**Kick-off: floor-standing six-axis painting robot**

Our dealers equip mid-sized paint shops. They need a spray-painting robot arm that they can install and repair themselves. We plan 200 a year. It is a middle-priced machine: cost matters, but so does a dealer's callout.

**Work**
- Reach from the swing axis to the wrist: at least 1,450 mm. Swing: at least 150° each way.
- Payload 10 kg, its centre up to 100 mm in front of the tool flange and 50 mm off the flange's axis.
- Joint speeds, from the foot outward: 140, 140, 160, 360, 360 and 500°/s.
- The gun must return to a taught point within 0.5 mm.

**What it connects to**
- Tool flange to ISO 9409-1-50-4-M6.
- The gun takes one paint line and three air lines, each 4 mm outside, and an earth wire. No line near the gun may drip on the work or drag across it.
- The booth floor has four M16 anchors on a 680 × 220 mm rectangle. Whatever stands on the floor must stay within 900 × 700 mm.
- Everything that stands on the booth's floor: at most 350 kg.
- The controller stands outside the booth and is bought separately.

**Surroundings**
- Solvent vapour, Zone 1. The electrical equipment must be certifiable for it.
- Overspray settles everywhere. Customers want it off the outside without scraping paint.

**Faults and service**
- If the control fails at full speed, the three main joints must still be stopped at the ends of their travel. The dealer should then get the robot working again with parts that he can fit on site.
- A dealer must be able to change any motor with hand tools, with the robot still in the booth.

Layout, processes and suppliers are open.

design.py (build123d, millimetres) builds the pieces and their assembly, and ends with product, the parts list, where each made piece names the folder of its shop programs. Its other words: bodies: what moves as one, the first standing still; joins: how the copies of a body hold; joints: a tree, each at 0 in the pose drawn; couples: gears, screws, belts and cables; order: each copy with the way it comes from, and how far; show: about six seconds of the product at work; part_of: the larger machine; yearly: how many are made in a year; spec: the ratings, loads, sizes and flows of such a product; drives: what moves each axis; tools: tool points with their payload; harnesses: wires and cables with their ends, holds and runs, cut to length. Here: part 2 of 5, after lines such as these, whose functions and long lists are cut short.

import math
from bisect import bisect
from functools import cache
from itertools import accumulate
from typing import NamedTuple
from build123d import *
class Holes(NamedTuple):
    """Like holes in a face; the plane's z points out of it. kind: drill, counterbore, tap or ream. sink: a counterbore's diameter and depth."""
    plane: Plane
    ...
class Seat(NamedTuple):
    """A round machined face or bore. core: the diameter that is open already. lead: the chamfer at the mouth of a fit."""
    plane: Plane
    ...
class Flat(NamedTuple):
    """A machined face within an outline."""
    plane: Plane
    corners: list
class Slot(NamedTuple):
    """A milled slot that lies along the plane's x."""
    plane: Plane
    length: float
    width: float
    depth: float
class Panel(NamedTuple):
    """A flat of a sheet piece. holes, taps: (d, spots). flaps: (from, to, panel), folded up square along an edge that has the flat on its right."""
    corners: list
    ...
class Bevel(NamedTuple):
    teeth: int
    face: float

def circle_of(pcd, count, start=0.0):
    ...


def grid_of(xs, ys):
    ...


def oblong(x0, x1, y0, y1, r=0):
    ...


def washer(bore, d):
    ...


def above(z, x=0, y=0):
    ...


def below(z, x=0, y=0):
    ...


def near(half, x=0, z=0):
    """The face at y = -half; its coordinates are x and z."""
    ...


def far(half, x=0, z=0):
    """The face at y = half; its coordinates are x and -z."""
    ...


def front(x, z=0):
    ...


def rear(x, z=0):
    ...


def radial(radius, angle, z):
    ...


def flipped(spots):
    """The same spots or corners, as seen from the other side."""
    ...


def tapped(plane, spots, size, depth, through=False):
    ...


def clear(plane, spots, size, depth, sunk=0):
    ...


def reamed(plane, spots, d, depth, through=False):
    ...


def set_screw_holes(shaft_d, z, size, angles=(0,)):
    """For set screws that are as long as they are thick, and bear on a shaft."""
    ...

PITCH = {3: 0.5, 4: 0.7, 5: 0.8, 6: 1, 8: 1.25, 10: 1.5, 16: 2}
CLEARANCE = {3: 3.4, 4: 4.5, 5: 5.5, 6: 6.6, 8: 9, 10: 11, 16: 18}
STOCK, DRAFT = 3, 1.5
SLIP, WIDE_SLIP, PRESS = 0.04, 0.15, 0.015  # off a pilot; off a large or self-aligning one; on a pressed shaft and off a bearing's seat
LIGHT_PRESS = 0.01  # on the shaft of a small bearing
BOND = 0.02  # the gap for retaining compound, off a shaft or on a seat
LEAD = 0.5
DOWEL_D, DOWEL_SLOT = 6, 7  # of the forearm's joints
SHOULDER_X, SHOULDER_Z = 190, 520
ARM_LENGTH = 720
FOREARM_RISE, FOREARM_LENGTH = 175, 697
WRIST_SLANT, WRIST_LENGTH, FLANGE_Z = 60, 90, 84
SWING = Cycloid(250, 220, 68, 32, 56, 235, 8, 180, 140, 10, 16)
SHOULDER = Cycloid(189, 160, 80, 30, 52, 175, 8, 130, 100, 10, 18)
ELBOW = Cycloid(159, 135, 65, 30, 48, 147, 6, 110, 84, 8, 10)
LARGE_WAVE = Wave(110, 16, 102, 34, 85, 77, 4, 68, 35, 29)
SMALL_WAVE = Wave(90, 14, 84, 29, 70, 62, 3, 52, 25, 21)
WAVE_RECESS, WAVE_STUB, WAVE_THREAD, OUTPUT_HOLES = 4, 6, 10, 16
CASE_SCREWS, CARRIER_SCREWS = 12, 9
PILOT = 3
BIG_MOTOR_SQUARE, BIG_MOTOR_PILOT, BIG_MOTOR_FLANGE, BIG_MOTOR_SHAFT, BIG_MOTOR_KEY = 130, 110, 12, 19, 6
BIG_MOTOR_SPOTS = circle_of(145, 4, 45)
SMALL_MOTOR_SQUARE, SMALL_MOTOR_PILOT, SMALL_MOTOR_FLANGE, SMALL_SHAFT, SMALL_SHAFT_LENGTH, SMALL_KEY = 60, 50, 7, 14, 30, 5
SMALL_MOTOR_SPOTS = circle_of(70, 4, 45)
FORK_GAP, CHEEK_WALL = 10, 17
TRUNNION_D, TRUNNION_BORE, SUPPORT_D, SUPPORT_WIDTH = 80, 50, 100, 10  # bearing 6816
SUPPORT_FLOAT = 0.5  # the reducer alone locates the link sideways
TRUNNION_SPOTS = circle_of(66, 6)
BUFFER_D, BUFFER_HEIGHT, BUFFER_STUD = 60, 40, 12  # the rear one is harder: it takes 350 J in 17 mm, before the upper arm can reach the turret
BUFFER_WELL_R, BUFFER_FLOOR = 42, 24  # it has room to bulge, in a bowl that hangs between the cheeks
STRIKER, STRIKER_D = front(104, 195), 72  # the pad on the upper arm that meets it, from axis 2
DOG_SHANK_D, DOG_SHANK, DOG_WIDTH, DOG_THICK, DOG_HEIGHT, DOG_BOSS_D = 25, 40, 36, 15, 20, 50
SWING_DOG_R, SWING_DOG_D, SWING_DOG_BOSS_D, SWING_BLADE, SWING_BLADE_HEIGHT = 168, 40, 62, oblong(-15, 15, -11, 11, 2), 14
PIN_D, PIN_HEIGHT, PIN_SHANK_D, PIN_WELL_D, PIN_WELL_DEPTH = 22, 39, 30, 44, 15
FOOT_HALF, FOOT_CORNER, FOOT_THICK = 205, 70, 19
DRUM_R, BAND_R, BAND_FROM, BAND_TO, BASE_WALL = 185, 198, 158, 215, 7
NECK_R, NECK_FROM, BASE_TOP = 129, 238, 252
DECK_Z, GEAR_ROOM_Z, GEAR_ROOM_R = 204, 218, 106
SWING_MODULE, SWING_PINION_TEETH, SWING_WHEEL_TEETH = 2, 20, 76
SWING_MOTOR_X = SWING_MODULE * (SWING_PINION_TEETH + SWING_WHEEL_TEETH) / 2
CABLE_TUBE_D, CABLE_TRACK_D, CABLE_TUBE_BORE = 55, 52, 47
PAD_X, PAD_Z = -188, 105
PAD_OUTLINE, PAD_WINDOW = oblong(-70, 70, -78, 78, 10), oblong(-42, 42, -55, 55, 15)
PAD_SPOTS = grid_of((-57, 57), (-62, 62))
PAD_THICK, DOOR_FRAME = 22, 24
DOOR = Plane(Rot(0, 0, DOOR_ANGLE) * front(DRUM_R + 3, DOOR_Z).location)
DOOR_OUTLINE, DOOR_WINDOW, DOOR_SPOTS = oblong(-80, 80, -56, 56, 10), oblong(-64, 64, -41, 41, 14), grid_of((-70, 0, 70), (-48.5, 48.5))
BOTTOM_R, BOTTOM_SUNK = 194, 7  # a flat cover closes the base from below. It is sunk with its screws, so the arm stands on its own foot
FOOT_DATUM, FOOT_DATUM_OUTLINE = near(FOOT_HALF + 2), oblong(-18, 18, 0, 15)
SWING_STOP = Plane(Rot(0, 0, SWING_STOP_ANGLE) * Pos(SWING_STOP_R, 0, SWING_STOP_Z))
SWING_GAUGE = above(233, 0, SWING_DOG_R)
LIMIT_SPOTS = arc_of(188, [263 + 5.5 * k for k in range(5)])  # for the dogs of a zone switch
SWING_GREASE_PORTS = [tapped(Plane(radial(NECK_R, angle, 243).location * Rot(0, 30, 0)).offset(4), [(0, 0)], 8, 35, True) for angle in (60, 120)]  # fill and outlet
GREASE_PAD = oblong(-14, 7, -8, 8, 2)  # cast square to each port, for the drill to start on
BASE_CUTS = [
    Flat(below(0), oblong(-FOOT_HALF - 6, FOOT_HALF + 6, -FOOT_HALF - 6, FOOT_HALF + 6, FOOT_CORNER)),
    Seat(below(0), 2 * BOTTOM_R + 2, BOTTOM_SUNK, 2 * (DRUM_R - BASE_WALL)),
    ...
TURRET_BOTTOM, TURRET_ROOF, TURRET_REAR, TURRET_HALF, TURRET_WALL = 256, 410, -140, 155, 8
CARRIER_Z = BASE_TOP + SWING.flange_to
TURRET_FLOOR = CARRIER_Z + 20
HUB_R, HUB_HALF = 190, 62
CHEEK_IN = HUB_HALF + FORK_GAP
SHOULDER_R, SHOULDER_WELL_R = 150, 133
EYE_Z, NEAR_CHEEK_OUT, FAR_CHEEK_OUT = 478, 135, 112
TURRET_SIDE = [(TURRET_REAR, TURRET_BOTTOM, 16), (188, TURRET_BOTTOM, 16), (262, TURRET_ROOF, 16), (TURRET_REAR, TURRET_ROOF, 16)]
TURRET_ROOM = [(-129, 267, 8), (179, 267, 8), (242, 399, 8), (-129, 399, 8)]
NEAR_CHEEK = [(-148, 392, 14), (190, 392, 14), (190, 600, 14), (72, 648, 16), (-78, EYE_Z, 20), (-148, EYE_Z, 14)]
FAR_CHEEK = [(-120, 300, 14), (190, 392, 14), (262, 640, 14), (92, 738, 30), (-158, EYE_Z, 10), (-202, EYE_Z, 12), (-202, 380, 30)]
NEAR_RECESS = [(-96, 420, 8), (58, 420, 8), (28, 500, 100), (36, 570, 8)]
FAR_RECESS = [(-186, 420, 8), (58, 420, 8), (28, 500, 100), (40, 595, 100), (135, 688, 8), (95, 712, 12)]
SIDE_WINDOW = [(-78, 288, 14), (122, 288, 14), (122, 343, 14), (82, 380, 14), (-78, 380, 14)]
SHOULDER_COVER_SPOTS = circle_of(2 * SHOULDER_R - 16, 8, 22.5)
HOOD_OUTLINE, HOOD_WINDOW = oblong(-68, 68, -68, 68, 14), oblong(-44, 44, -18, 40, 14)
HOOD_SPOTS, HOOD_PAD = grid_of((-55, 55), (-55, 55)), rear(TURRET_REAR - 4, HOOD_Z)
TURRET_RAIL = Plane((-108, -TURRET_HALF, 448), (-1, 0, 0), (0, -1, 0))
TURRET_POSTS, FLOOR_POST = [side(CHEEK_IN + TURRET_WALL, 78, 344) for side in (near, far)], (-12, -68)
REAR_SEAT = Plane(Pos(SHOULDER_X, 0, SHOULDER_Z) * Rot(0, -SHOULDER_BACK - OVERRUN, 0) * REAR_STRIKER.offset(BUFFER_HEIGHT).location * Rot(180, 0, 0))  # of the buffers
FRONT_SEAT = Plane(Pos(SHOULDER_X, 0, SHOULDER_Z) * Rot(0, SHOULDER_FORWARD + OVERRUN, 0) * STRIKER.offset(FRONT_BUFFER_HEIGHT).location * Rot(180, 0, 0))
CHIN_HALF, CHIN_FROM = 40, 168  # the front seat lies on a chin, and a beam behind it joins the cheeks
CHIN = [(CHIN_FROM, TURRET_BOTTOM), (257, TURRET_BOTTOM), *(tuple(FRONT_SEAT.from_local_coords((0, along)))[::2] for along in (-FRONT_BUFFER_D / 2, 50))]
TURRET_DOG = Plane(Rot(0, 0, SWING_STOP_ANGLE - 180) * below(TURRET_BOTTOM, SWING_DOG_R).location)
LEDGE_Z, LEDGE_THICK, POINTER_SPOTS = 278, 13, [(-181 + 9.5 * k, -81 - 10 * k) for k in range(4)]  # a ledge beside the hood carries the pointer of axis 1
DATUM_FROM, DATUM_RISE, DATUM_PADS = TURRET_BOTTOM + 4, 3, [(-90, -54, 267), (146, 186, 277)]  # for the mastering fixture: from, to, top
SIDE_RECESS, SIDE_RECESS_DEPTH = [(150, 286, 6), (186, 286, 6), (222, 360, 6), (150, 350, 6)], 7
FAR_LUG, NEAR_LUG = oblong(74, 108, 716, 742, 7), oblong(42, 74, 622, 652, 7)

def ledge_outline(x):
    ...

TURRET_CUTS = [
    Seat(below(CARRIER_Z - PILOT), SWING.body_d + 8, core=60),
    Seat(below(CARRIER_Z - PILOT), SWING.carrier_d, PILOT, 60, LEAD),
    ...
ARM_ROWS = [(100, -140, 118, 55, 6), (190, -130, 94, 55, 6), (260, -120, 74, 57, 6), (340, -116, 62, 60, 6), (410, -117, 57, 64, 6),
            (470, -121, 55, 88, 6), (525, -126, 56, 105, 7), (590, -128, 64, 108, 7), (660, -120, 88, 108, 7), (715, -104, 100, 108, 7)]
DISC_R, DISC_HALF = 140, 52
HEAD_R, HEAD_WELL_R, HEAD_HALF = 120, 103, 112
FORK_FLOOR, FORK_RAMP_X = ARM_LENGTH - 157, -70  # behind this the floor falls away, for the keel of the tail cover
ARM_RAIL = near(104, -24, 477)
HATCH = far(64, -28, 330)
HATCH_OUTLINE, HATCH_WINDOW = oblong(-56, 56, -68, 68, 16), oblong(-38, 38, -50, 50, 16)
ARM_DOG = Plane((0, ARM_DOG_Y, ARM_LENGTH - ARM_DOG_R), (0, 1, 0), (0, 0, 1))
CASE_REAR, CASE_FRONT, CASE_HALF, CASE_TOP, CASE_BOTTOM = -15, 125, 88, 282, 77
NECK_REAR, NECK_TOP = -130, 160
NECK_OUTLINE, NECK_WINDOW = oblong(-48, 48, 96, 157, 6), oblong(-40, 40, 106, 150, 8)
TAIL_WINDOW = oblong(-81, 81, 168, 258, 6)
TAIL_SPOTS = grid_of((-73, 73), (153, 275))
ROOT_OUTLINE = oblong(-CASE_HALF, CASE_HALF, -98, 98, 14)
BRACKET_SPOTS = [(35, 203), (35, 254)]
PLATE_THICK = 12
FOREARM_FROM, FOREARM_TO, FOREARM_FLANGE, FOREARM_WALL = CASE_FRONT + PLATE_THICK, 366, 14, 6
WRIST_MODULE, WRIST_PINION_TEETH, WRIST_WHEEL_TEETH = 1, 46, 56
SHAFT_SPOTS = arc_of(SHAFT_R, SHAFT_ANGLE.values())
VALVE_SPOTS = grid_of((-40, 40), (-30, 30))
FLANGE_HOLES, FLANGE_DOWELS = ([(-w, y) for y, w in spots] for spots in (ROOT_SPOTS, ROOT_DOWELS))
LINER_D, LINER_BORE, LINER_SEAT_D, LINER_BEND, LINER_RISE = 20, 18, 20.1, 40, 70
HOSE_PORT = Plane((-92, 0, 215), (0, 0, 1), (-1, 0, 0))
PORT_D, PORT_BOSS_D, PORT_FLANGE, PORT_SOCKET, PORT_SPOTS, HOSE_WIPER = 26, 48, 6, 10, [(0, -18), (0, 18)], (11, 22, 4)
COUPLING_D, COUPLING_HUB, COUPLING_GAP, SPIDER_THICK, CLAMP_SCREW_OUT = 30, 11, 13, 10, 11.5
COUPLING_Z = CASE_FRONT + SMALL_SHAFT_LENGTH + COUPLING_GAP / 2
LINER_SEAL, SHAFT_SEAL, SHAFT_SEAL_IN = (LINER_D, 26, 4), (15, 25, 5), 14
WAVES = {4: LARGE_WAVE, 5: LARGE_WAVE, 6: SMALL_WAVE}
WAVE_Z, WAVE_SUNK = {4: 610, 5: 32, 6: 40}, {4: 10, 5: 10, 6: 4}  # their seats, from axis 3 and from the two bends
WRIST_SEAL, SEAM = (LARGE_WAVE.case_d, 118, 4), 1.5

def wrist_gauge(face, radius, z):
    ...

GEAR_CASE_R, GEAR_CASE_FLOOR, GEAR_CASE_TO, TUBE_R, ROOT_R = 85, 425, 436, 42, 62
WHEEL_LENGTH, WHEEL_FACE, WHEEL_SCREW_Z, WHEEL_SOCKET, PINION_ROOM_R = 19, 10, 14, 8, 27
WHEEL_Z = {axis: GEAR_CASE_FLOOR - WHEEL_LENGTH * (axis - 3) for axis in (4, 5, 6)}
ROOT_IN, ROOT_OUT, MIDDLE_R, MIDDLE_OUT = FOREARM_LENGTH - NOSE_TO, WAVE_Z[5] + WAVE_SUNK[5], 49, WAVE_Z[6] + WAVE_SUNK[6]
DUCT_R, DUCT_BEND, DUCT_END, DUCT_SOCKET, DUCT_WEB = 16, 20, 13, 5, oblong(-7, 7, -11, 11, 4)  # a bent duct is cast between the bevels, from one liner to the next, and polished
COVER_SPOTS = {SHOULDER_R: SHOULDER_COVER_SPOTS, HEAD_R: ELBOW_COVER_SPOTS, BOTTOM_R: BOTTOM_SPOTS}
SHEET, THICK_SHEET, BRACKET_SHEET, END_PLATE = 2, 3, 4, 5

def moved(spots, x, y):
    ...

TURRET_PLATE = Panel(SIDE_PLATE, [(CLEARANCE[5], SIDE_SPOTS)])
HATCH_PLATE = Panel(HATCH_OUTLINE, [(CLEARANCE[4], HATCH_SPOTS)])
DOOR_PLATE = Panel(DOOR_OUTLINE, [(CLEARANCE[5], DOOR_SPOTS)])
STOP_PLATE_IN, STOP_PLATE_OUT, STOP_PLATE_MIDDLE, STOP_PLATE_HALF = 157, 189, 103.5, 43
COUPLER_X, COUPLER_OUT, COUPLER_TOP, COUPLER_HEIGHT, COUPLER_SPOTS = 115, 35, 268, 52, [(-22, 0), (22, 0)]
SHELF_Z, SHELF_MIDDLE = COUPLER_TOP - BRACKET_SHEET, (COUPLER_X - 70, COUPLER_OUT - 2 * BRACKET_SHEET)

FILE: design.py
HOSE_BRACKET = Panel([(22, 190, 5), (146, 205, 5), (146, SHELF_Z), (70, SHELF_Z), (70, SHELF_Z - 6), (62, SHELF_Z - 6), (56, COUPLER_TOP - 2), (22, COUPLER_TOP - 2, 5)], [(CLEARANCE[6], BRACKET_SPOTS)], flaps=[
    ((70, SHELF_Z), (146, SHELF_Z), Panel([(0, 0), (76, 0), (76, 56, 4), (0, 56, 4)], [(CLEARANCE[5], moved(COUPLER_SPOTS, *SHELF_MIDDLE))], windows=[moved(oblong(-13, 13, -15, 15, 6), *SHELF_MIDDLE)]))])
VALVE_BLOCK_SPOTS = grid_of((-10, 70), (-30, 30))
VALVE_PLATE = Panel([(-50, -48, 6), (92, -48, 6), (92, 48, 6), (-50, 48, 6), (-50, 19, 3), (-34, 19, 8), (-34, -19, 8), (-50, -19, 3)], [(CLEARANCE[6], VALVE_SPOTS), (CLEARANCE[5], VALVE_BLOCK_SPOTS)])
TOOL_SPOTS = circle_of(50, 4, 45)  # ISO 9409-1-50-4-M6
GUN_HALF, GUN_Z, GUN_SPOTS, NOZZLE = 30, 88, [(-12, 0), (12, 0)], (64, 0, 36)
GUN_LEG = Panel([(0, 0), (50, 0), (50, 96, 6), (0, 96, 6)], [(CLEARANCE[5], moved(GUN_SPOTS, 25, GUN_Z - 2 * THICK_SHEET))])
GUN_BRACKET = Panel([(-25, 8, 2), (-13, 8, 2), (-8, 15, 4), (8, 15, 4), (13, 8, 2), (25, 8, 2), (25, GUN_HALF - THICK_SHEET), (-25, GUN_HALF - THICK_SHEET)], [(CLEARANCE[6], TOOL_SPOTS[:2])],
                    flaps=[((-25, GUN_HALF - THICK_SHEET), (25, GUN_HALF - THICK_SHEET), GUN_LEG)])
SIDE_GASKET, HATCH_GASKET = TURRET_PLATE._replace(windows=[SIDE_WINDOW]), HATCH_PLATE._replace(windows=[HATCH_WINDOW])
DOOR_GASKET = DOOR_PLATE._replace(windows=[DOOR_WINDOW])
HOOD_GASKET = Panel(HOOD_OUTLINE, [(CLEARANCE[6], HOOD_SPOTS)], windows=[HOOD_WINDOW])
BOX_GASKET = Panel(PAD_OUTLINE, [(CLEARANCE[8], PAD_SPOTS)], windows=[PAD_WINDOW])
TAIL_RIM = [(-CASE_HALF, 146, 6), (-59, 146, 4), (-59, NECK_TOP + 2), (59, NECK_TOP + 2), (59, 146, 4), (CASE_HALF, 146, 6), (CASE_HALF, CASE_TOP, 6), (-CASE_HALF, CASE_TOP, 6)]
TAIL_GASKET, NECK_GASKET = Panel(TAIL_RIM, [(CLEARANCE[5], TAIL_SPOTS)], windows=[TAIL_WINDOW]), Panel(NECK_OUTLINE, windows=[NECK_WINDOW])
SHOULDER_GASKET, ELBOW_GASKET, BOTTOM_GASKET = (Panel(oblong(-r, r, -r, r, r), [(CLEARANCE[5], COVER_SPOTS[r]), (2 * well, [(0, 0)])])
                                             for r, well in ((SHOULDER_R, SHOULDER_WELL_R), (HEAD_R, HEAD_WELL_R), (BOTTOM_R, DRUM_R - BASE_WALL)))

# Ball bearings as bore, outside, width
THIN_WIDTH = 7
CENTRE_BEARING, SUPPORT_BEARING, SHAFT_BEARING, TIP_BEARING = (CABLE_TUBE_D, 72, 9), (TRUNNION_D, SUPPORT_D, SUPPORT_WIDTH), (15, 28, 7), (12, 24, 6)
OUTER_BEARING, MIDDLE_BEARING, INNER_BEARING, BEVEL_BEARING = (40, 52, THIN_WIDTH), (35, 47, THIN_WIDTH), (30, 42, THIN_WIDTH), (25, 32, 4)

# Turned pieces of axes 1 to 3, as (radius, z)
EDGE = -0.4
CABLE_TUBE_FROM, CABLE_TUBE_TO = DECK_Z - STOCK, CARRIER_Z + 12
TUBE_SEAT, TUBE_LENGTH = GEAR_ROOM_Z - CABLE_TUBE_FROM, CABLE_TUBE_TO - CABLE_TUBE_FROM
CABLE_TUBE = [(CABLE_TUBE_BORE / 2, 0, -LEAD), ((CABLE_TUBE_D + 2 * PRESS) / 2, 0, -1), ((CABLE_TUBE_D + 2 * PRESS) / 2, TUBE_SEAT), (29.5, TUBE_SEAT, EDGE), (29.5, TUBE_SEAT + 3, EDGE),
              ((CABLE_TUBE_D + PRESS) / 2, TUBE_SEAT + 3), ((CABLE_TUBE_D + PRESS) / 2, TUBE_SEAT + 14, EDGE), (CABLE_TRACK_D / 2, TUBE_SEAT + 14), (CABLE_TRACK_D / 2, TUBE_LENGTH, -1), (CABLE_TUBE_BORE / 2, TUBE_LENGTH, -LEAD)]
BUSH_R = CABLE_TUBE_BORE / 2 + 0.04
TUBE_BUSH = [(21.5, -8, -1), (BUSH_R, -8, -LEAD), (BUSH_R, 0), (25.5, 0), (25.5, 5, -LEAD), (24, 5), (22.2, 3.2), (21.5, 0)]  # a soft, flared mouth for the cables
STOP_DOG = [(0, -DOG_SHANK), (DOG_SHANK_D / 2 + 1.5 * PRESS, -DOG_SHANK, -1), (DOG_SHANK_D / 2 + 1.5 * PRESS, 0), (DOG_WIDTH / 2, 0), (DOG_WIDTH / 2, DOG_HEIGHT, -1), (0, DOG_HEIGHT)]
SWING_DOG_FIT = SWING_DOG_D - SLIP - BOND
SWING_DOG = [(0, -DOG_SHANK), (SWING_DOG_FIT / 2, -DOG_SHANK, -1), (SWING_DOG_FIT / 2, SWING_BLADE_HEIGHT, -1), (0, SWING_BLADE_HEIGHT)]
STOP_PIN = [(0, -DOG_SHANK), ((PIN_SHANK_D - SLIP) / 2, -DOG_SHANK, -1), ((PIN_SHANK_D - SLIP) / 2, 0, -LEAD), (PIN_D / 2, 0, -1.5), (PIN_D / 2, PIN_HEIGHT, -1), (0, PIN_HEIGHT)]
SWING_WHEEL_Z, SWING_WHEEL_WIDTH, SWING_WHEEL_BORE, SWING_WHEEL_SPOTS = GEAR_ROOM_Z + 4, 14, 66, circle_of(86, 6)
SWING_WHEEL_TIP, SWING_PINION_TIP = (SWING_MODULE * (teeth + 2) / 2 for teeth in (SWING_WHEEL_TEETH, SWING_PINION_TEETH))
CENTRE_SEAT_R = (CENTRE_BEARING[1] - PRESS) / 2
SWING_WHEEL = [(CENTRE_SEAT_R, 0, -LEAD), (SWING_WHEEL_TIP, 0, EDGE), (SWING_WHEEL_TIP, SWING_WHEEL_WIDTH, EDGE), (SWING_WHEEL_BORE / 2, SWING_WHEEL_WIDTH, -LEAD), (SWING_WHEEL_BORE / 2, 8), (CENTRE_SEAT_R, 8)]  # bearing 6811
SWING_WHEEL_HOLES = [clear(below(0), SWING_WHEEL_SPOTS, 5, SWING_WHEEL_WIDTH, 6)]
SWING_PINION_HUB, SWING_PINION_LENGTH = 10, 26
SWING_PINION = [(BIG_MOTOR_SHAFT / 2, 0, EDGE), (17, 0, EDGE), (17, SWING_PINION_HUB), (SWING_PINION_TIP, SWING_PINION_HUB, EDGE),
                (SWING_PINION_TIP, SWING_PINION_LENGTH, EDGE), (BIG_MOTOR_SHAFT / 2, SWING_PINION_LENGTH, EDGE)]
SWING_PINION_HOLES = [tapped(radial(17, 0, 5), [(0, 0)], 5, 5, True)]
KEY_RISE, KEYWAY_PLAY, BACKLASH = {5: 2, 6: 2.5}, 0.3, 0.08  # DIN 6885 keys
TRUNNION_LENGTH, TRUNNION_PILOT_R, TRUNNION_R = PILOT + FORK_GAP + CHEEK_WALL + SUPPORT_FLOAT, (TRUNNION_D - WIDE_SLIP) / 2, (TRUNNION_D + PRESS) / 2
TRUNNION = [(TRUNNION_BORE / 2, 0, -1.5), (TRUNNION_PILOT_R, 0, -LEAD), (TRUNNION_PILOT_R, TRUNNION_LENGTH - SUPPORT_WIDTH - 0.5), (TRUNNION_R, TRUNNION_LENGTH - SUPPORT_WIDTH), (TRUNNION_R, TRUNNION_LENGTH),
            (43, TRUNNION_LENGTH, EDGE), (43, TRUNNION_LENGTH + 5, EDGE), (TRUNNION_BORE / 2, TRUNNION_LENGTH + 5, -1.5)]
TRUNNION_HOLES = [clear(above(TRUNNION_LENGTH + 5), TRUNNION_SPOTS, 6, TRUNNION_LENGTH + 5, 10)]
INPUT_HUB_D, INPUT_SEAL_D, INPUT_SEAL_WIDTH, ADAPTER_FLOOR, ADAPTER_PILOT = 40, 55, 8, 20, 6.5
ADAPTER_R, ADAPTER_SUNK = {SHOULDER: 99, ELBOW: 85}, {SHOULDER: 17, ELBOW: 11}


def adapter_height(gear):
    return gear.length - gear.flange_to + 1 + ADAPTER_FLOOR


def adapter_profile(gear):
    top, rim = adapter_height(gear), ADAPTER_R[gear]
    floor, pilot = top - ADAPTER_FLOOR, top - ADAPTER_PILOT
    return [(gear.body_d / 2, 0, -LEAD), (rim, 0, -1), (rim, top, -1), (BIG_MOTOR_PILOT / 2, top, -LEAD), (BIG_MOTOR_PILOT / 2, pilot), (INPUT_SEAL_D / 2, pilot, -LEAD),
            (INPUT_SEAL_D / 2, pilot - INPUT_SEAL_WIDTH), (23, pilot - INPUT_SEAL_WIDTH), (23, floor), (gear.body_d / 2, floor)]


def adapter_holes(gear):
    """For the case screws, for the motor, and to fill and drain the grease."""
    top, rim = above(adapter_height(gear)), ADAPTER_R[gear]
    ports = [tapped(radial(rim, angle, adapter_height(gear) - ADAPTER_FLOOR + 1), [(0, 0)], 8, rim - gear.body_d / 2 - 1) for angle in (105, 285)]
    return [clear(top, circle_of(gear.case_pcd, CASE_SCREWS), gear.case_screw, adapter_height(gear), ADAPTER_SUNK[gear]), tapped(top, BIG_MOTOR_SPOTS, 8, 15), *ports]


# Wrist drive: three shafts, three spur pairs, three tubes one inside another, three bevel pairs
# Each gear slides on to its stop, where set screws and retaining compound hold it, so none needs clocking. No bearing is pressed through its balls
# The teeth reach 13 m/s. They are lapped in pairs after hardening, and run in semi-fluid grease that fills a third of their rooms
# Behind each bevel lies a shim, picked from 0.3 to 0.7 to suit the mounting distance that is marked on the lapped pair
MOTOR_PLATE_OUTLINE = [(w, y, r) for y, w, r in ROOT_OUTLINE]
PLATE_SEAL, PLATE_PILOT, PLATE_BORE = (SMALL_SHAFT, 24, 7), 4, 20  # the purged room ends at these seals
MOTOR_PLATE_CUTS = [
    *(Seat(below(z, x, y), *sizes) for x, y in SHAFT_SPOTS
      for z, *sizes in ((0, SMALL_MOTOR_PILOT, PLATE_PILOT, 0, 0.3), (PLATE_PILOT, PLATE_BORE, PLATE_THICK - PLATE_PILOT + 0.5), (PLATE_PILOT, *PLATE_SEAL[1:], PLATE_BORE, 0.3))),
    tapped(below(0), [spot for x, y in SHAFT_SPOTS for spot in moved(SMALL_MOTOR_SPOTS, x, y)], 4, PLATE_THICK, True),
    clear(below(0), FLANGE_HOLES, 8, PLATE_THICK),
    reamed(below(0), FLANGE_DOWELS, DOWEL_D, PLATE_THICK, True),
]
SHAFT_D, SHAFT_FROM, KEY_LENGTH = 15, COUPLING_Z + COUPLING_GAP / 2, 16
MOTOR_KEY_FROM = SMALL_SHAFT_LENGTH - KEY_LENGTH - 1.5
SHAFT_JOURNAL, SHAFT_SHOULDER = FOREARM_TO - SHAFT_FROM, GEAR_CASE_FLOOR - SHAFT_FROM
SHANK_D, JOURNAL_D, PINION_SEAT_D, TIP_D = SHAFT_D - 0.1, SHAFT_D + LIGHT_PRESS, SHAFT_D - BOND, TIP_BEARING[0] + LIGHT_PRESS
DRIVE_SHAFT = [(0, 0), ((SMALL_SHAFT - BOND) / 2, 0, -LEAD), ((SMALL_SHAFT - BOND) / 2, COUPLING_HUB), (SHANK_D / 2, COUPLING_HUB), (SHANK_D / 2, SHAFT_JOURNAL - 8), (JOURNAL_D / 2, SHAFT_JOURNAL - 8), (JOURNAL_D / 2, SHAFT_JOURNAL),
               (PINION_SEAT_D / 2, SHAFT_JOURNAL), (PINION_SEAT_D / 2, SHAFT_SHOULDER, -0.3), (TIP_D / 2, SHAFT_SHOULDER), (TIP_D / 2, SHAFT_SHOULDER + 6, -LEAD), (0, SHAFT_SHOULDER + 6)]
KEYSEATS = [(2.5, 2.5 + KEY_LENGTH, 4), (SHAFT_JOURNAL + 0.5, SHAFT_SHOULDER - 2.5, 4.5)]  # from, to, floor
WHEEL_TIP, PINION_TIP = (WRIST_MODULE * (teeth + 2) / 2 for teeth in (WRIST_WHEEL_TEETH, WRIST_PINION_TEETH))
PINION_FROM, PINION_TO, PINION_BOSS_R = 1.5, WHEEL_FACE + 2.5, 9.5
WRIST_PINION = [(SHAFT_D / 2, 0, EDGE), (PINION_BOSS_R + 1.5, 0), (PINION_BOSS_R + 1.5, PINION_FROM), (PINION_TIP, PINION_FROM, EDGE), (PINION_TIP, PINION_TO, EDGE), (14.5, PINION_TO), (14.5, WHEEL_LENGTH, EDGE), (SHAFT_D / 2, WHEEL_LENGTH, EDGE)]
WRIST_PINION_HOLES = [tapped(radial(14.5, 0, 15.3), [(0, 0)], 5, 5, True)]
PINION_SPACER = oblong(SHAFT_D / 2 + 0.1, PINION_BOSS_R, 0, WHEEL_LENGTH, -0.3)
TUBE_D, TUBE_BORE, WHEEL_BEARING = {4: 40, 5: 28, 6: 24.5}, {4: 32, 5: 25.4, 6: 21}, {4: OUTER_BEARING, 5: MIDDLE_BEARING, 6: INNER_BEARING}
BEVEL_MODULE, SMALL_BEVEL, LARGE_BEVEL = 2.5, Bevel(19, 5), Bevel(25, 6)
BEVEL_ADDENDUM, BEVEL_FLANK, BEVEL_DEDENDUM = 0.8, 0.9, 1.12  # stub teeth, in modules
SHIM, SMALL_SHIM, LARGE_SHIM = 0.5, washer(25.2, 28.5), washer(35.2, 37.8)
CONE = math.radians(90 - WRIST_SLANT / 2)
BEVEL_BORE, SMALL_BEVEL_STOP, TUBE_BEVEL_STOP, BEVEL_BEARING_Z, BEVEL_JOURNAL_Z = 25, 15, 28, 22, 37  # heights from the apex
BEVEL_BEARING_TO, BEVEL_SEAT_D, BEVEL_SHAFT_D, BEVEL_JOURNAL_D = BEVEL_BEARING_Z + BEVEL_BEARING[2], BEVEL_BEARING[1] + BOND, BEVEL_BORE - BOND, MIDDLE_BEARING[0] + PRESS
TUBE_FROM = {4: WHEEL_Z[4] + WHEEL_SOCKET, 5: WHEEL_Z[5] + WHEEL_SOCKET, 6: WHEEL_Z[6]}
TUBE_TO = {4: WAVE_Z[4] - 0.5, 5: FOREARM_LENGTH - TUBE_BEVEL_STOP, 6: FOREARM_LENGTH - SMALL_BEVEL_STOP}
TUBE_SPAN = {axis: TUBE_TO[axis] - TUBE_FROM[axis] for axis in TUBE_D}
SOCKET_DEPTH, SOCKET_SCREW_IN, SCREW_PAIR = WAVE_STUB - 0.5, 2.7, (0, 90)  # on a reducer's input stub
LINER_FROM, LINER_SHORT = DUCT_END - DUCT_SOCKET, DUCT_END - DUCT_SOCKET - 0.5
LINER_LENGTH = {4: FOREARM_LENGTH - LINER_SHORT - HOSE_PORT.origin.Z - LINER_BEND, 5: WRIST_LENGTH - LINER_SHORT - LINER_FROM, 6: WAVE_Z[6] + SMALL_WAVE.length + 6 - LINER_FROM}  # straight
LINER_MOUTH = [(LINER_BORE / 2, 4), (LINER_BORE / 2 + 0.15, 1.8), (LINER_BORE / 2 + 0.5, 0)]  # flared into the bend
PORT_STOP = LINER_RISE + HOSE_PORT.origin.X + 0.5
PORT = [(LINER_D / 2 + 0.1, PORT_STOP - PORT_SOCKET, -1), ((PORT_D - WIDE_SLIP) / 2, PORT_STOP - PORT_SOCKET, -LEAD), ((PORT_D - WIDE_SLIP) / 2, 0), (PORT_BOSS_D / 2 - 1, 0, EDGE), (PORT_BOSS_D / 2 - 1, PORT_FLANGE, -LEAD),
        (HOSE_WIPER[1] / 2, PORT_FLANGE, -0.3), (HOSE_WIPER[1] / 2, PORT_FLANGE - HOSE_WIPER[2]), (LINER_BORE / 2, PORT_FLANGE - HOSE_WIPER[2], -LEAD), (LINER_BORE / 2, PORT_STOP), (LINER_D / 2 + 0.1, PORT_STOP)]
PORT_HOLES = [clear(above(PORT_FLANGE), PORT_SPOTS, 4, PORT_FLANGE)]


def wheel_profile(axis):
    """Each wheel stops on the bearing ahead of it. The inner two run in the wheel ahead, on a journal of their own."""
    r, bore = TUBE_D[axis] / 2, WHEEL_BEARING[axis][0]
    journal, end = (bore + PRESS) / 2, WHEEL_LENGTH + THIN_WIDTH
    nose = [(r, WHEEL_LENGTH, -0.3)] if axis == 4 else [(journal, WHEEL_LENGTH), (journal, end, -LEAD), (r, end, -0.3)]
    seat = [(r, 0, EDGE)]
    if axis < 6:
        ring = (WHEEL_BEARING[axis + 1][1] + BOND) / 2
        seat = [(r, WHEEL_SOCKET), (ring - 2, WHEEL_SOCKET), (ring - 2, THIN_WIDTH), (ring, THIN_WIDTH), (ring, 0, -0.3)]
    return [(WHEEL_TIP, 0, EDGE), (WHEEL_TIP, WHEEL_FACE, EDGE), (r + 5, WHEEL_FACE), (r + 5, WHEEL_LENGTH - 1), (bore / 2 + 1.2, WHEEL_LENGTH), *nose, *seat]


def wheel_holes(axis):
    return set_screw_holes(TUBE_D[axis] - BOND, WHEEL_SCREW_Z, 5)


def liner_profile(axis):
    """The straight of a liner. That of the forearm goes on into its bend."""
    end = LINER_LENGTH[axis]
    root = [(LINER_BORE / 2, 0), (LINER_D / 2, 0)] if axis == 4 else [*LINER_MOUTH, (LINER_D / 2, 0, -0.2)]
    return [*root, (LINER_D / 2, end, -0.2), *((r, end - z) for r, z in LINER_MOUTH[::-1])]


def tube_profile(axis):
    r, bore, end = (TUBE_D[axis] - BOND) / 2, TUBE_BORE[axis] / 2, TUBE_SPAN[axis]
    socket, journal = LARGE_WAVE.input_d / 2, end - BEVEL_BEARING_TO + SMALL_BEVEL_STOP
    nose = {4: [(r, end, -0.3), (socket, end, -0.3), (socket, end - SOCKET_DEPTH), (bore, end - SOCKET_DEPTH)],
            5: [(r, end, -0.3), (bore, end, -0.3)],
            6: [(r, journal), (BEVEL_SHAFT_D / 2, journal), (BEVEL_SHAFT_D / 2, end, -0.3), (bore, end, -0.3)]}
    return [(bore, 0, -0.3), (r, 0, -0.3), *nose[axis]]


OUTER_TUBE_HOLES = set_screw_holes(LARGE_WAVE.input_d - BOND, TUBE_SPAN[4] - SOCKET_SCREW_IN, 3, SCREW_PAIR)
IDLER_TUBE = oblong(TUBE_BORE[6] / 2, BEVEL_SHAFT_D / 2, SMALL_BEVEL_STOP, WRIST_LENGTH - SMALL_BEVEL_STOP - SHIM, -0.3)
SMALL_HUB_R, FLANGE_SHAFT_TO = BEVEL_BORE / 2 + 3, WAVE_Z[6] - 0.5
FLANGE_SHAFT = [(TUBE_BORE[6] / 2, SMALL_BEVEL_STOP + SHIM, -0.3), (BEVEL_SHAFT_D / 2, SMALL_BEVEL_STOP + SHIM, -0.3), (BEVEL_SHAFT_D / 2, BEVEL_BEARING_Z), (SMALL_HUB_R, BEVEL_BEARING_Z, EDGE), (SMALL_HUB_R, FLANGE_SHAFT_TO, EDGE),
                (SMALL_WAVE.input_d / 2, FLANGE_SHAFT_TO, -0.3), (SMALL_WAVE.input_d / 2, FLANGE_SHAFT_TO - SOCKET_DEPTH), (TUBE_BORE[6] / 2, FLANGE_SHAFT_TO - SOCKET_DEPTH)]
FLANGE_SHAFT_HOLES = set_screw_holes(SMALL_WAVE.input_d - BOND, FLANGE_SHAFT_TO - SOCKET_SCREW_IN, 3, SCREW_PAIR)


def cone_distance(bevel):
    return BEVEL_MODULE * bevel.teeth / 2 / math.sin(CONE)


def on_cone(bevel, height, inward=0):
    """(radius, z from the apex) of a point so many modules above the pitch cone, so far in from the heel."""
    along = cone_distance(bevel) - inward
    up = height * BEVEL_MODULE * along / cone_distance(bevel)
    return along * math.sin(CONE) + up * math.cos(CONE), along * math.cos(CONE) - up * math.sin(CONE)


def bevel_crown(bevel, front_z, back_z):
    """A bevel blank from its recessed front face over toe, face cone and heel to its back."""
    toe, heel = on_cone(bevel, BEVEL_ADDENDUM, bevel.face), on_cone(bevel, BEVEL_ADDENDUM)
    return [(toe[0] - (front_z - toe[1]) / math.tan(CONE), front_z), toe, heel, (heel[0] - (back_z - heel[1]) / math.tan(CONE), back_z)]


SMALL_BEVEL_BLANK = [(TUBE_BORE[6] / 2, SMALL_BEVEL_STOP - 1), *bevel_crown(SMALL_BEVEL, SMALL_BEVEL_STOP - 1, 17), (SMALL_HUB_R, 17), (SMALL_HUB_R, BEVEL_BEARING_Z - SHIM),
                     (BEVEL_BORE / 2, BEVEL_BEARING_Z - SHIM, -0.3), (BEVEL_BORE / 2, SMALL_BEVEL_STOP), (TUBE_BORE[6] / 2, SMALL_BEVEL_STOP)]
SMALL_BEVEL_HOLES = set_screw_holes(BEVEL_SHAFT_D, 19.3, 3, SCREW_PAIR)
LARGE_BEVEL_FRONT = [(BEVEL_SEAT_D / 2, 18, -0.3), *bevel_crown(LARGE_BEVEL, 18, BEVEL_BEARING_Z)]
TUBE_HUB_R, TUBE_BEVEL_TO = TUBE_D[5] / 2 + 5, BEVEL_JOURNAL_Z + THIN_WIDTH
TUBE_BEVEL_BLANK = [(TUBE_D[5] / 2, TUBE_BEVEL_STOP), (13, TUBE_BEVEL_STOP), (13, BEVEL_BEARING_TO + 0.5), (14.5, BEVEL_BEARING_TO + 0.5), (14.5, BEVEL_BEARING_TO), (BEVEL_SEAT_D / 2, BEVEL_BEARING_TO), *LARGE_BEVEL_FRONT,
                    (TUBE_HUB_R, BEVEL_BEARING_Z + 2), (TUBE_HUB_R, BEVEL_JOURNAL_Z - SHIM, -0.3), (BEVEL_JOURNAL_D / 2, BEVEL_JOURNAL_Z - SHIM), (BEVEL_JOURNAL_D / 2, TUBE_BEVEL_TO, -LEAD), (TUBE_D[5] / 2, TUBE_BEVEL_TO, -0.3)]
TUBE_BEVEL_HOLES = set_screw_holes(TUBE_D[5] - BOND, 32.5, 5)
RING_HUB_R, RING_BEVEL_TO = LARGE_WAVE.input_d / 2 + 3, WAVE_Z[5] - SHIM
RING_BEVEL_BLANK = [*LARGE_BEVEL_FRONT, (RING_HUB_R, BEVEL_BEARING_Z + 2), (RING_HUB_R, RING_BEVEL_TO, EDGE), (LARGE_WAVE.input_d / 2, RING_BEVEL_TO, -0.3),
                    (LARGE_WAVE.input_d / 2, BEVEL_BEARING_TO - SHIM), (BEVEL_SEAT_D / 2, BEVEL_BEARING_TO - SHIM)]
RING_BEVEL_HOLES = set_screw_holes(LARGE_WAVE.input_d - BOND, RING_BEVEL_TO - SOCKET_SCREW_IN, 3, SCREW_PAIR)

# The hubs lie in the recess of a reducer's output, under the wrist body, and hold the bearing behind a bevel. They and the tool flange are given from the output's face
OUTPUT_Z = {axis: WAVE_Z[axis] + wave.length for axis, wave in WAVES.items()}


def hub_profile(bearing, top):
    rim, seat = (LARGE_WAVE.recess_d - BOND) / 2, (bearing[1] + BOND) / 2
    shoulder, cup = bearing[1] / 2 - bearing[2] / 4, bearing[1] / 2 + 3.5
    return [(shoulder, -WAVE_RECESS, EDGE), (rim, -WAVE_RECESS, -LEAD), (rim, 0), (cup, 0), (cup, top, EDGE), (seat, top, -0.3), (seat, top - bearing[2]), (shoulder, top - bearing[2])]


ROOT_HUB = hub_profile(MIDDLE_BEARING, FOREARM_LENGTH - BEVEL_JOURNAL_Z - OUTPUT_Z[4])
MIDDLE_HUB = hub_profile(BEVEL_BEARING, WRIST_LENGTH - BEVEL_BEARING_Z - OUTPUT_Z[5])
FLANGE_THICK, FLANGE_SKIRT, FLANGE_GRIP = FLANGE_Z - OUTPUT_Z[6], OUTPUT_Z[6] - MIDDLE_OUT - SEAM, 6
FLANGE_PILOT, SKIRT_R = SMALL_WAVE.length - SMALL_WAVE.case_length - SMALL_WAVE.screw - 4, SMALL_WAVE.case_d / 2 + 0.3  # the skirt makes a gap seal on the reducer's case

TOOL_FLANGE = [(LINER_BORE / 2, 6.5), (LINER_SEAT_D / 2, 6.5), (LINER_SEAT_D / 2, LINER_SEAL[2]), (LINER_SEAL[1] / 2, LINER_SEAL[2]), (LINER_SEAL[1] / 2, 0, -0.3), (SMALL_WAVE.output_d / 2, 0), (SMALL_WAVE.output_d / 2, -FLANGE_PILOT, -LEAD),
               (SKIRT_R, -FLANGE_PILOT), (SKIRT_R, -FLANGE_SKIRT, -LEAD), (MIDDLE_R, -FLANGE_SKIRT, -LEAD), (MIDDLE_R, FLANGE_THICK - 4, -1.5), (31.5, FLANGE_THICK - 4), (31.5, FLANGE_THICK, -LEAD),
               (15.75, FLANGE_THICK, -LEAD), (15.75, FLANGE_THICK - 6), (LINER_BORE / 2, FLANGE_THICK - 6, -1.5)]  # ISO 9409-1-50-4-M6
TOOL_FLANGE_HOLES = [clear(above(FLANGE_THICK), circle_of(SMALL_WAVE.output_pcd, 8, 22.5), SMALL_WAVE.screw, FLANGE_THICK, FLANGE_THICK - FLANGE_GRIP), tapped(above(FLANGE_THICK), TOOL_SPOTS, 6, 10.5),
                     reamed(above(FLANGE_THICK), [(25, 0)], 6, 7), wrist_gauge(Plane.XY, MIDDLE_R, -4)]

# Bought parts: what their screws grip, and the places of sockets and hose ports
SADDLE_GRIP, TIE_MOUNT_HALF, TIE_MOUNT_HEIGHT = 5, 9.5, 5
SOCKET_SET, BIG_SOCKETS, SMALL_SOCKETS = 58, [(77, -13), (77, 13)], [(0, -9), (0, 9)]
SMALL_SOCKET, LEAD_OUTLETS = oblong(-8, 8, -6, 6), (-55, -80)
COUPLER_PORTS = [(4, -8), (-4, 8)]
VALVE_BLOCK_HEIGHT, VALVE_OUTLETS, VALVE_SOCKET, VALVE_AIR = 18, (78, 21), (-22, 37), (-16, -50)
REGULATOR_PORT_Z, REGULATOR_PORTS = 27, (-17, -4)
PORT_PITCH, PURGE_PITCH = 11, 7
GUN_PORTS = [(0, PORT_PITCH * (k - 1.5)) for k in range(4)]
GUN_EARTH, VALVE_EARTH = tapped(rear(-23, -2), [(-20, 0)], 5, 7), tapped(front(88, 9), [(VALVE_OUTLETS[1], 0)], 5, 7)


# ---------------------------------------------------------------- features

def rounded(corners):
    """Each corner (x, y, radius) as (entry, middle, exit) of its arc. A negative radius is a chamfer; that and a sharp corner have no middle."""
    out = []
    for k, corner in enumerate(corners):
        here, radius = Vector(corner[:2]), corner[2] if len(corner) > 2 else 0
        back, ahead = ((Vector(corners[j % len(corners)][:2]) - here).normalized() for j in (k - 1, k + 1))
        if radius > 0:
            half = math.radians(back.get_angle(ahead)) / 2
            leg, middle = radius / math.tan(half), here + (back + ahead).normalized() * (radius / math.sin(half) - radius)
        else:
            leg, middle = -radius, None
        out.append((here + back * leg, middle, here + ahead * leg))
    return out


def outline(corners):
    """The face within corners (x, y) or (x, y, radius)."""
    turns, edges = rounded(corners), []
    for (entry, middle, leave), (following, _, _) in zip(turns, turns[1:] + turns[:1]):
        if middle is not None:
            edges.append(Edge.make_three_point_arc(entry, middle, leave))
        elif (leave - entry).length > 1e-6:
            edges.append(Edge.make_line(entry, leave))
        if (following - leave).length > 1e-6:
            edges.append(Edge.make_line(leave, following))
    face = Face(Wire(edges))
    return face if face.normal_at().Z > 0 else outline(corners[::-1])


def prism(plane, corners, amount, mode=Mode.ADD, taper=0):
    extrude(plane * outline(corners), amount, taper=taper, mode=mode)


def turn(profile, plane=Plane.XY, mode=Mode.ADD, arc=360):
    """Revolves corners (radius, z) about the plane's z."""
    revolve(plane.location * (Plane.XZ * outline(profile)), Axis(plane.origin, plane.z_dir), arc, mode=mode)


def rod(plane, d, length, mode=Mode.ADD, spots=((0, 0),)):
    """Cylinders that stand on the plane, or go into it if length is negative."""
    with Locations(plane), Locations(*spots):
        Cylinder(d / 2, abs(length), align=(Align.CENTER, Align.CENTER, Align.MIN if length > 0 else Align.MAX), mode=mode)


def slab(plane, corners, height, edge):
    """A drafted block that stands on the plane, its top edge rounded."""
    with BuildPart() as block:
        prism(plane, corners, height, taper=DRAFT)
        fillet(block.faces().sort_by(Axis(plane.origin, plane.z_dir))[-1].edges(), edge)
    return block.part


def both_sides(corners, half, edge):
    """A block that is drafted both ways from y = 0."""
    add([slab(near(0), corners, half, edge), slab(far(0), flipped(corners), half, edge)])


def hole_profile(holes):
    r, (sink_d, sunk) = holes.d / 2, holes.sink
    mouth = [(0, 1), (sink_d / 2, 1), (sink_d / 2, -sunk), (r, -sunk)] if sunk else [(0, 1), (r, 1)]
    if holes.kind == "tap" and not holes.through:
        core, end = (holes.d - PITCH[holes.d]) / 2, holes.depth + 2 * PITCH[holes.d]
        return mouth + [(r, -holes.depth), (core, -holes.depth), (core, -end), (0, -end - 0.36 * core)]
    end = holes.depth + 0.5 * holes.through
    return mouth + [(r, -end), (0, -end)]


def cutters(cut):
    if isinstance(cut, Flat):
        return [Solid.extrude(cut.plane * outline(cut.corners), cut.plane.z_dir * 2 * STOCK)]
    if isinstance(cut, Slot):
        x, r = cut.length / 2, cut.width / 2
        return [Solid.extrude(cut.plane.offset(1) * outline(oblong(-x, x, -r, r, r)), cut.plane.z_dir * -(cut.depth + 1))]
    if isinstance(cut, Seat):
        r = cut.d / 2
        mouth = [(r + cut.lead, 2 * STOCK), (r + cut.lead, 0), (r, -cut.lead)] if cut.lead else [(r, 2 * STOCK)]
        profile, spots = [(0, 2 * STOCK), *mouth, (r, -cut.depth), (0, -cut.depth)], [(0, 0)]
    else:
        profile, spots = hole_profile(cut), cut.spots
    tool = Solid.revolve(Plane.XZ * outline(profile), 360, Axis.Z)
    return [place * tool for place in places(cut.plane, spots)]


def machine(cuts):
    """Cuts faces and seats, and then holes and slots, from the part that is being built."""
    for kinds in ((Flat, Seat), (Holes, Slot)):
        if tools := [tool for cut in cuts if isinstance(cut, kinds) for tool in cutters(cut)]:
            add(tools, mode=Mode.SUBTRACT)


def places(plane, spots):
    return [plane.location * Pos(x, y) for x, y in spots]


def machined(outer, rooms, cuts):
    """A casting: its outer body, less its cored rooms, less what is machined."""
    with BuildPart() as casting:
        add(outer)
        for room in rooms:
            add(room, mode=Mode.SUBTRACT)
        machine(cuts)
    return casting.part


def section(z, x0, x1, half, power):
    """A link's outline across z. power: 2 is an ellipse, 6 nearly square. Both halves lean in from y = 0 by the draft."""
    middle, reach, edges = (x0 + x1) / 2, (x1 - x0) / 2, []
    lean = math.tan(math.radians(DRAFT)) * half
    turns = [k * math.pi / 400 for k in range(401)]
    rise = [math.sin(t) ** (2 / power) if 0 < k < 400 else 0 for k, t in enumerate(turns)]
    for high in (half, -half):
        fine = [Vector(middle + (reach - lean * r) * math.copysign(abs(math.cos(t)) ** (2 / power), math.cos(t)), high * r, z) for t, r in zip(turns, rise)]
        run = [0, *accumulate((b - a).length for a, b in zip(fine, fine[1:]))]
        spots = [(bisect(run, s := run[-1] * k / 16) - 1, s) for k in range(1, 16)]
        points = [fine[0], *(fine[i] + (fine[i + 1] - fine[i]) * ((s - run[i]) / (run[i + 1] - run[i])) for i, s in spots), fine[-1]]
        ways = [Vector(-lean, way * high, 0).normalized() * (run[-1] / 16) for way in (1, -1)]
        edges.append(Edge.make_spline(points, ways, parameters=list(range(17)), scale=False))
    return Wire(edges)


def even(rows, count=18):
    """Rows at even steps, on curves through the given ones that never overshoot them."""
    steps = [b[0] - a[0] for a, b in zip(rows, rows[1:])]
    rates = [[(v - u) / h for u, v in zip(a, b)] for a, b, h in zip(rows, rows[1:], steps)]
    slopes = [rates[0], *([2 * p * q / (p + q) if p * q > 0 else 0 for p, q in zip(a, b)] for a, b in zip(rates, rates[1:])), rates[-1]]
    for i in range(count):
        s, k = i * sum(steps) / (count - 1), 0
        while k < len(steps) - 1 and s > steps[k]:
            s, k = s - steps[k], k + 1
        t, h = s / steps[k], steps[k]
        yield [(1 + 2 * t) * (1 - t) ** 2 * a + t * (1 - t) ** 2 * h * p + t * t * (3 - 2 * t) * b + t * t * (t - 1) * h * q for a, b, p, q in zip(rows[k], rows[k + 1], slopes[k], slopes[k + 1])]


def lofted(rows, wall=0):
    """The smooth body through rows, or the room inside its wall."""
    return Solid.make_loft([section(z, x0 + wall, x1 - wall, half - wall, power) for z, x0, x1, half, power in even(rows)])


# ---------------------------------------------------------------- castings

@cache
def base_outer():
    with BuildPart() as base:
        prism(above(-STOCK), oblong(-FOOT_HALF, FOOT_HALF, -FOOT_HALF, FOOT_HALF, FOOT_CORNER), FOOT_THICK + STOCK, taper=DRAFT)
        fillet(base.faces().sort_by(Axis.Z)[-1].edges(), 4)
        turn([(0, 10), (DRUM_R + 12, 10), (DRUM_R + 12, FOOT_THICK), (DRUM_R, FOOT_THICK, 10), (DRUM_R, BAND_FROM - 8, 5), (BAND_R, BAND_FROM, 3), (BAND_R, BAND_TO, 4),
              (NECK_R, NECK_FROM, 5), (NECK_R - 0.5, BASE_TOP + STOCK), (GEAR_ROOM_R, BASE_TOP + STOCK), (GEAR_ROOM_R - 2, GEAR_ROOM_Z + 1, 5), (0, GEAR_ROOM_Z + 1)])
        prism(rear(PAD_X + 30, PAD_Z), PAD_OUTLINE, 30 + STOCK)
        prism(rear(PAD_X - STOCK, PAD_Z), oblong(-80, 80, 0, 130), 20, Mode.SUBTRACT)
        prism(DOOR.offset(STOCK), DOOR_OUTLINE, -30)
        prism(FOOT_DATUM.offset(2), FOOT_DATUM_OUTLINE, -10)
        turn([(0, -20), (12, -20), (11, 0), (0, 0)], SWING_GAUGE)
        for port in SWING_GREASE_PORTS:
            prism(port.plane, GREASE_PAD, -9)
    return base.part


@cache
def base_room():
    inside = DRUM_R - BASE_WALL
    with BuildPart() as room:
        turn([(0, -40), (inside - 1.5, -40), (inside, -STOCK), (inside, BAND_FROM - 3, 5), (BAND_R - BASE_WALL, BAND_FROM + 5, 4), (BAND_R - BASE_WALL, BAND_TO - 6, 4),
              (NECK_R, NECK_FROM - 9, 4), (NECK_R - 1, DECK_Z - STOCK, 2), (0, DECK_Z - STOCK)])
        prism(above(DECK_Z - STOCK, SWING_MOTOR_X), oblong(-62, 62, -62, 62, 14), 40, Mode.SUBTRACT)
        prism(rear(PAD_X + PAD_THICK, PAD_Z), oblong(-70, 70, -78, 130, 10), 40, Mode.SUBTRACT)
        prism(SWING_STOP.offset(PIN_WELL_DEPTH), oblong(-29, 45, -29, 29, 28), -PIN_WELL_DEPTH - DOG_SHANK - 8, Mode.SUBTRACT)
        rod(SWING_GAUGE, 22, -22, Mode.SUBTRACT)
        rod(above(BAND_TO), 20, -14, Mode.SUBTRACT, LIMIT_SPOTS)
        prism(DOOR, DOOR_OUTLINE, -DOOR_FRAME, Mode.SUBTRACT)
        prism(DOOR.offset(STOCK), DOOR_WINDOW, -40)
        prism(rear(PAD_X + 40, PAD_Z), PAD_WINDOW, 40 + STOCK)
    return room.part


def make_base():
    return machined(base_outer(), [base_room()], BASE_CUTS)


def hub_scoop(grow):
    """The room between the turret's cheeks that the upper arm's hub and root sweep."""
    with BuildPart() as scoop:
        rod(near(CHEEK_IN + grow, SHOULDER_X, SHOULDER_Z), 2 * (HUB_R + 6 + grow), -2 * (CHEEK_IN + grow))
        prism(far(-CHEEK_IN - grow, SHOULDER_X, TURRET_ROOF - grow), [(-385, -4), (-130, 31), (-130, -4)], 2 * (CHEEK_IN + grow))  # low enough for the rear buffer's stroke
        prism(FRONT_SEAT.offset(-grow), oblong(-CHEEK_IN - grow, CHEEK_IN + grow, -80, 80), 150)
    return scoop.part


@cache
def turret_outer():
    rim = TURRET_HALF + STOCK - CHEEK_IN
    with BuildPart() as turret:
        both_sides(TURRET_SIDE, TURRET_HALF + STOCK, 6)
        add(hub_scoop(0), mode=Mode.SUBTRACT)
        turn([(0, 0), (BUFFER_WELL_R, 0, 8), (BUFFER_WELL_R + 1, BUFFER_HEIGHT), (0, BUFFER_HEIGHT)], REAR_SEAT, Mode.SUBTRACT)
        prism(near(CHIN_HALF), CHIN, -2 * CHIN_HALF)
        prism(above(LEDGE_Z), ledge_outline(TURRET_REAR + 10), -LEDGE_THICK)
        add(slab(far(-TURRET_HALF - STOCK - 1), flipped(SIDE_RECESS), SIDE_RECESS_DEPTH + STOCK + 1, 3), mode=Mode.SUBTRACT)
        for x0, x1, top in DATUM_PADS:
            prism(near(TURRET_HALF - 6), oblong(x0, x1, DATUM_FROM, top), 6 + DATUM_RISE + 2)
        add([slab(far(CHEEK_IN), flipped(FAR_LUG), FAR_CHEEK_OUT - CHEEK_IN + 3, 4), slab(near(CHEEK_IN), NEAR_LUG, NEAR_CHEEK_OUT - CHEEK_IN + 3, 4)])
        add(slab(near(CHEEK_IN), NEAR_CHEEK, NEAR_CHEEK_OUT - CHEEK_IN, 6))
        add(slab(far(CHEEK_IN), flipped(FAR_CHEEK), FAR_CHEEK_OUT - CHEEK_IN, 5))
        add(slab(far(-NEAR_CHEEK_OUT - 1), flipped(NEAR_RECESS), NEAR_CHEEK_OUT - CHEEK_IN - 10, 4), mode=Mode.SUBTRACT)
        add(slab(near(-FAR_CHEEK_OUT - 1), FAR_RECESS, FAR_CHEEK_OUT - CHEEK_IN - 10, 4), mode=Mode.SUBTRACT)
        for side in (near, far):
            turn([(0, 0), (SHOULDER_R + 2, 0), (SHOULDER_R, rim), (0, rim)], side(CHEEK_IN, SHOULDER_X, SHOULDER_Z))
        prism(TURRET_RAIL.offset(-76), oblong(-64, 0, -14, 14, 12), 76 + STOCK, taper=DRAFT)
        prism(HOOD_PAD.offset(STOCK), HOOD_OUTLINE, -12 - STOCK)
        prism(far(0, TURRET_DOG.origin.X, TURRET_BOTTOM), oblong(-SWING_DOG_BOSS_D / 2, SWING_DOG_BOSS_D / 2, -8, 0), TURRET_DOG.origin.Y + SWING_DOG_BOSS_D / 2)
    return turret.part


@cache
def turret_room():
    floor = CHEEK_IN + CHEEK_WALL + STOCK
    with BuildPart() as room:
        prism(near(TURRET_HALF - 10), TURRET_ROOM, -2 * (TURRET_HALF - 10))
        add(hub_scoop(TURRET_WALL), mode=Mode.SUBTRACT)
        turn([(0, 250), (NECK_R + 11, 250), (NECK_R + 11, 288, 6), (SWING.body_d / 2 + 14, 292, 4), (SWING.body_d / 2 + 14, CARRIER_Z + 4, 8), (100, CARRIER_Z + 5, 10), (86, TURRET_FLOOR, 4), (0, TURRET_FLOOR)], mode=Mode.SUBTRACT)
        for plane in TURRET_POSTS:
            rod(plane, 22, -23, Mode.SUBTRACT)
        turn([(0, -BUFFER_FLOOR), (BUFFER_D / 2, -BUFFER_FLOOR, 20), (CHEEK_IN + TURRET_WALL, BUFFER_HEIGHT / 2), (0, BUFFER_HEIGHT / 2)], REAR_SEAT, Mode.SUBTRACT)
        prism(near(CHEEK_IN + TURRET_WALL), oblong(CHIN_FROM, 270, TURRET_BOTTOM, TURRET_FLOOR), -2 * (CHEEK_IN + TURRET_WALL), Mode.SUBTRACT)
        rod(TURRET_DOG, SWING_DOG_BOSS_D, -DOG_SHANK - 8, Mode.SUBTRACT)
        prism(near(TURRET_HALF), [(143, 260), (200, 260), (250, 370), (143, 357)], -10 - SIDE_RECESS_DEPTH + 2, Mode.SUBTRACT)
        for side, seen, bore in ((near, list, SUPPORT_D - 12), (far, flipped, SHOULDER.body_d - 6)):
            turn([(0, -CHEEK_WALL - STOCK), (bore / 2, -CHEEK_WALL - STOCK), (bore / 2, 0), (SHOULDER_WELL_R, 0, 6), (SHOULDER_WELL_R, TURRET_HALF + STOCK - floor),
                  (SHOULDER_WELL_R - 2, TURRET_HALF + 35 - floor), (0, TURRET_HALF + 35 - floor)], side(floor, SHOULDER_X, SHOULDER_Z))
            prism(side(floor + 4), seen(oblong(104, 212, 340, 470, 12)), TURRET_HALF - 16 - floor)
            prism(side(TURRET_HALF - 12), seen(SIDE_WINDOW), 47, taper=DRAFT)
            rod(side(TURRET_HALF, SHOULDER_X, SHOULDER_Z), 14, -18, Mode.SUBTRACT, SHOULDER_COVER_SPOTS)
        prism(near(CHEEK_IN + 11), oblong(-129, -104, 380, EYE_Z - 28, 8), NEAR_CHEEK_OUT - CHEEK_IN - 22)
        prism(HOOD_PAD.offset(STOCK), HOOD_WINDOW, -20 - STOCK)
        turn([(0, TURRET_BOTTOM - 1), (NECK_R + 2, TURRET_BOTTOM - 1), (NECK_R + 2, 280, 4), (SWING.body_d / 2 + 5, 283, 4), (SWING.body_d / 2 + 5, CARRIER_Z - PILOT - STOCK), (32, CARRIER_Z - PILOT - STOCK), (32, TURRET_FLOOR + 2), (0, TURRET_FLOOR + 2)])
    return room.part


def make_turret():
    return machined(turret_outer(), [turret_room()], TURRET_CUTS)


def fork_slot(grow=0):
    half = DISC_HALF + FORK_GAP + grow
    with BuildPart() as slot:
        prism(front(-170), oblong(-half, half, FORK_FLOOR - grow, ARM_LENGTH + 160, 8 + grow), 330)
        prism(Plane((FORK_RAMP_X, 0, FORK_FLOOR), (0, -1, 0), (-1, 0, -1)).offset(-30), oblong(-half, half, -grow, 70, 8 + grow), 115)
        if not grow:
            prism(ARM_DOG, oblong(-DOG_BOSS_D / 2, DOG_BOSS_D, -DOG_BOSS_D / 2, DOG_BOSS_D / 2, 12), -20, Mode.SUBTRACT)
    return slot.part


@cache
def upper_arm_outer():
    hub, head = HUB_HALF + STOCK, HEAD_HALF + STOCK
    with BuildPart() as arm:
        add(lofted(ARM_ROWS))
        turn([(0, -hub), (70, -hub), (76, -hub + 5), (HUB_R - 1.5, -hub + 5, 8), (HUB_R, 0), (HUB_R - 1.5, hub - 5, 3), (52, hub - 5), (46, hub), (0, hub)], near(0))
        turn([(156, hub - 7), (185, hub - 7), (183, hub), (160, hub)], near(0).rotated((0, STOP_PLATE_HALF - STOP_PLATE_MIDDLE, 0)), arc=2 * STOP_PLATE_HALF)
        turn([(0, -head), (HEAD_R, -head), (HEAD_R + 3, 0), (HEAD_R, head), (0, head)], near(0, 0, ARM_LENGTH))
        prism(ARM_RAIL.offset(-30), oblong(-64, 0, -14, 14, 12), 30 + STOCK, taper=DRAFT)
        prism(HATCH.offset(-16), HATCH_OUTLINE, 16 + STOCK, taper=DRAFT)
        turn([(0, -30), (STRIKER_D / 2 + 6, -30), (STRIKER_D / 2, 0, 3), (0, 0)], STRIKER)
    return arm.part
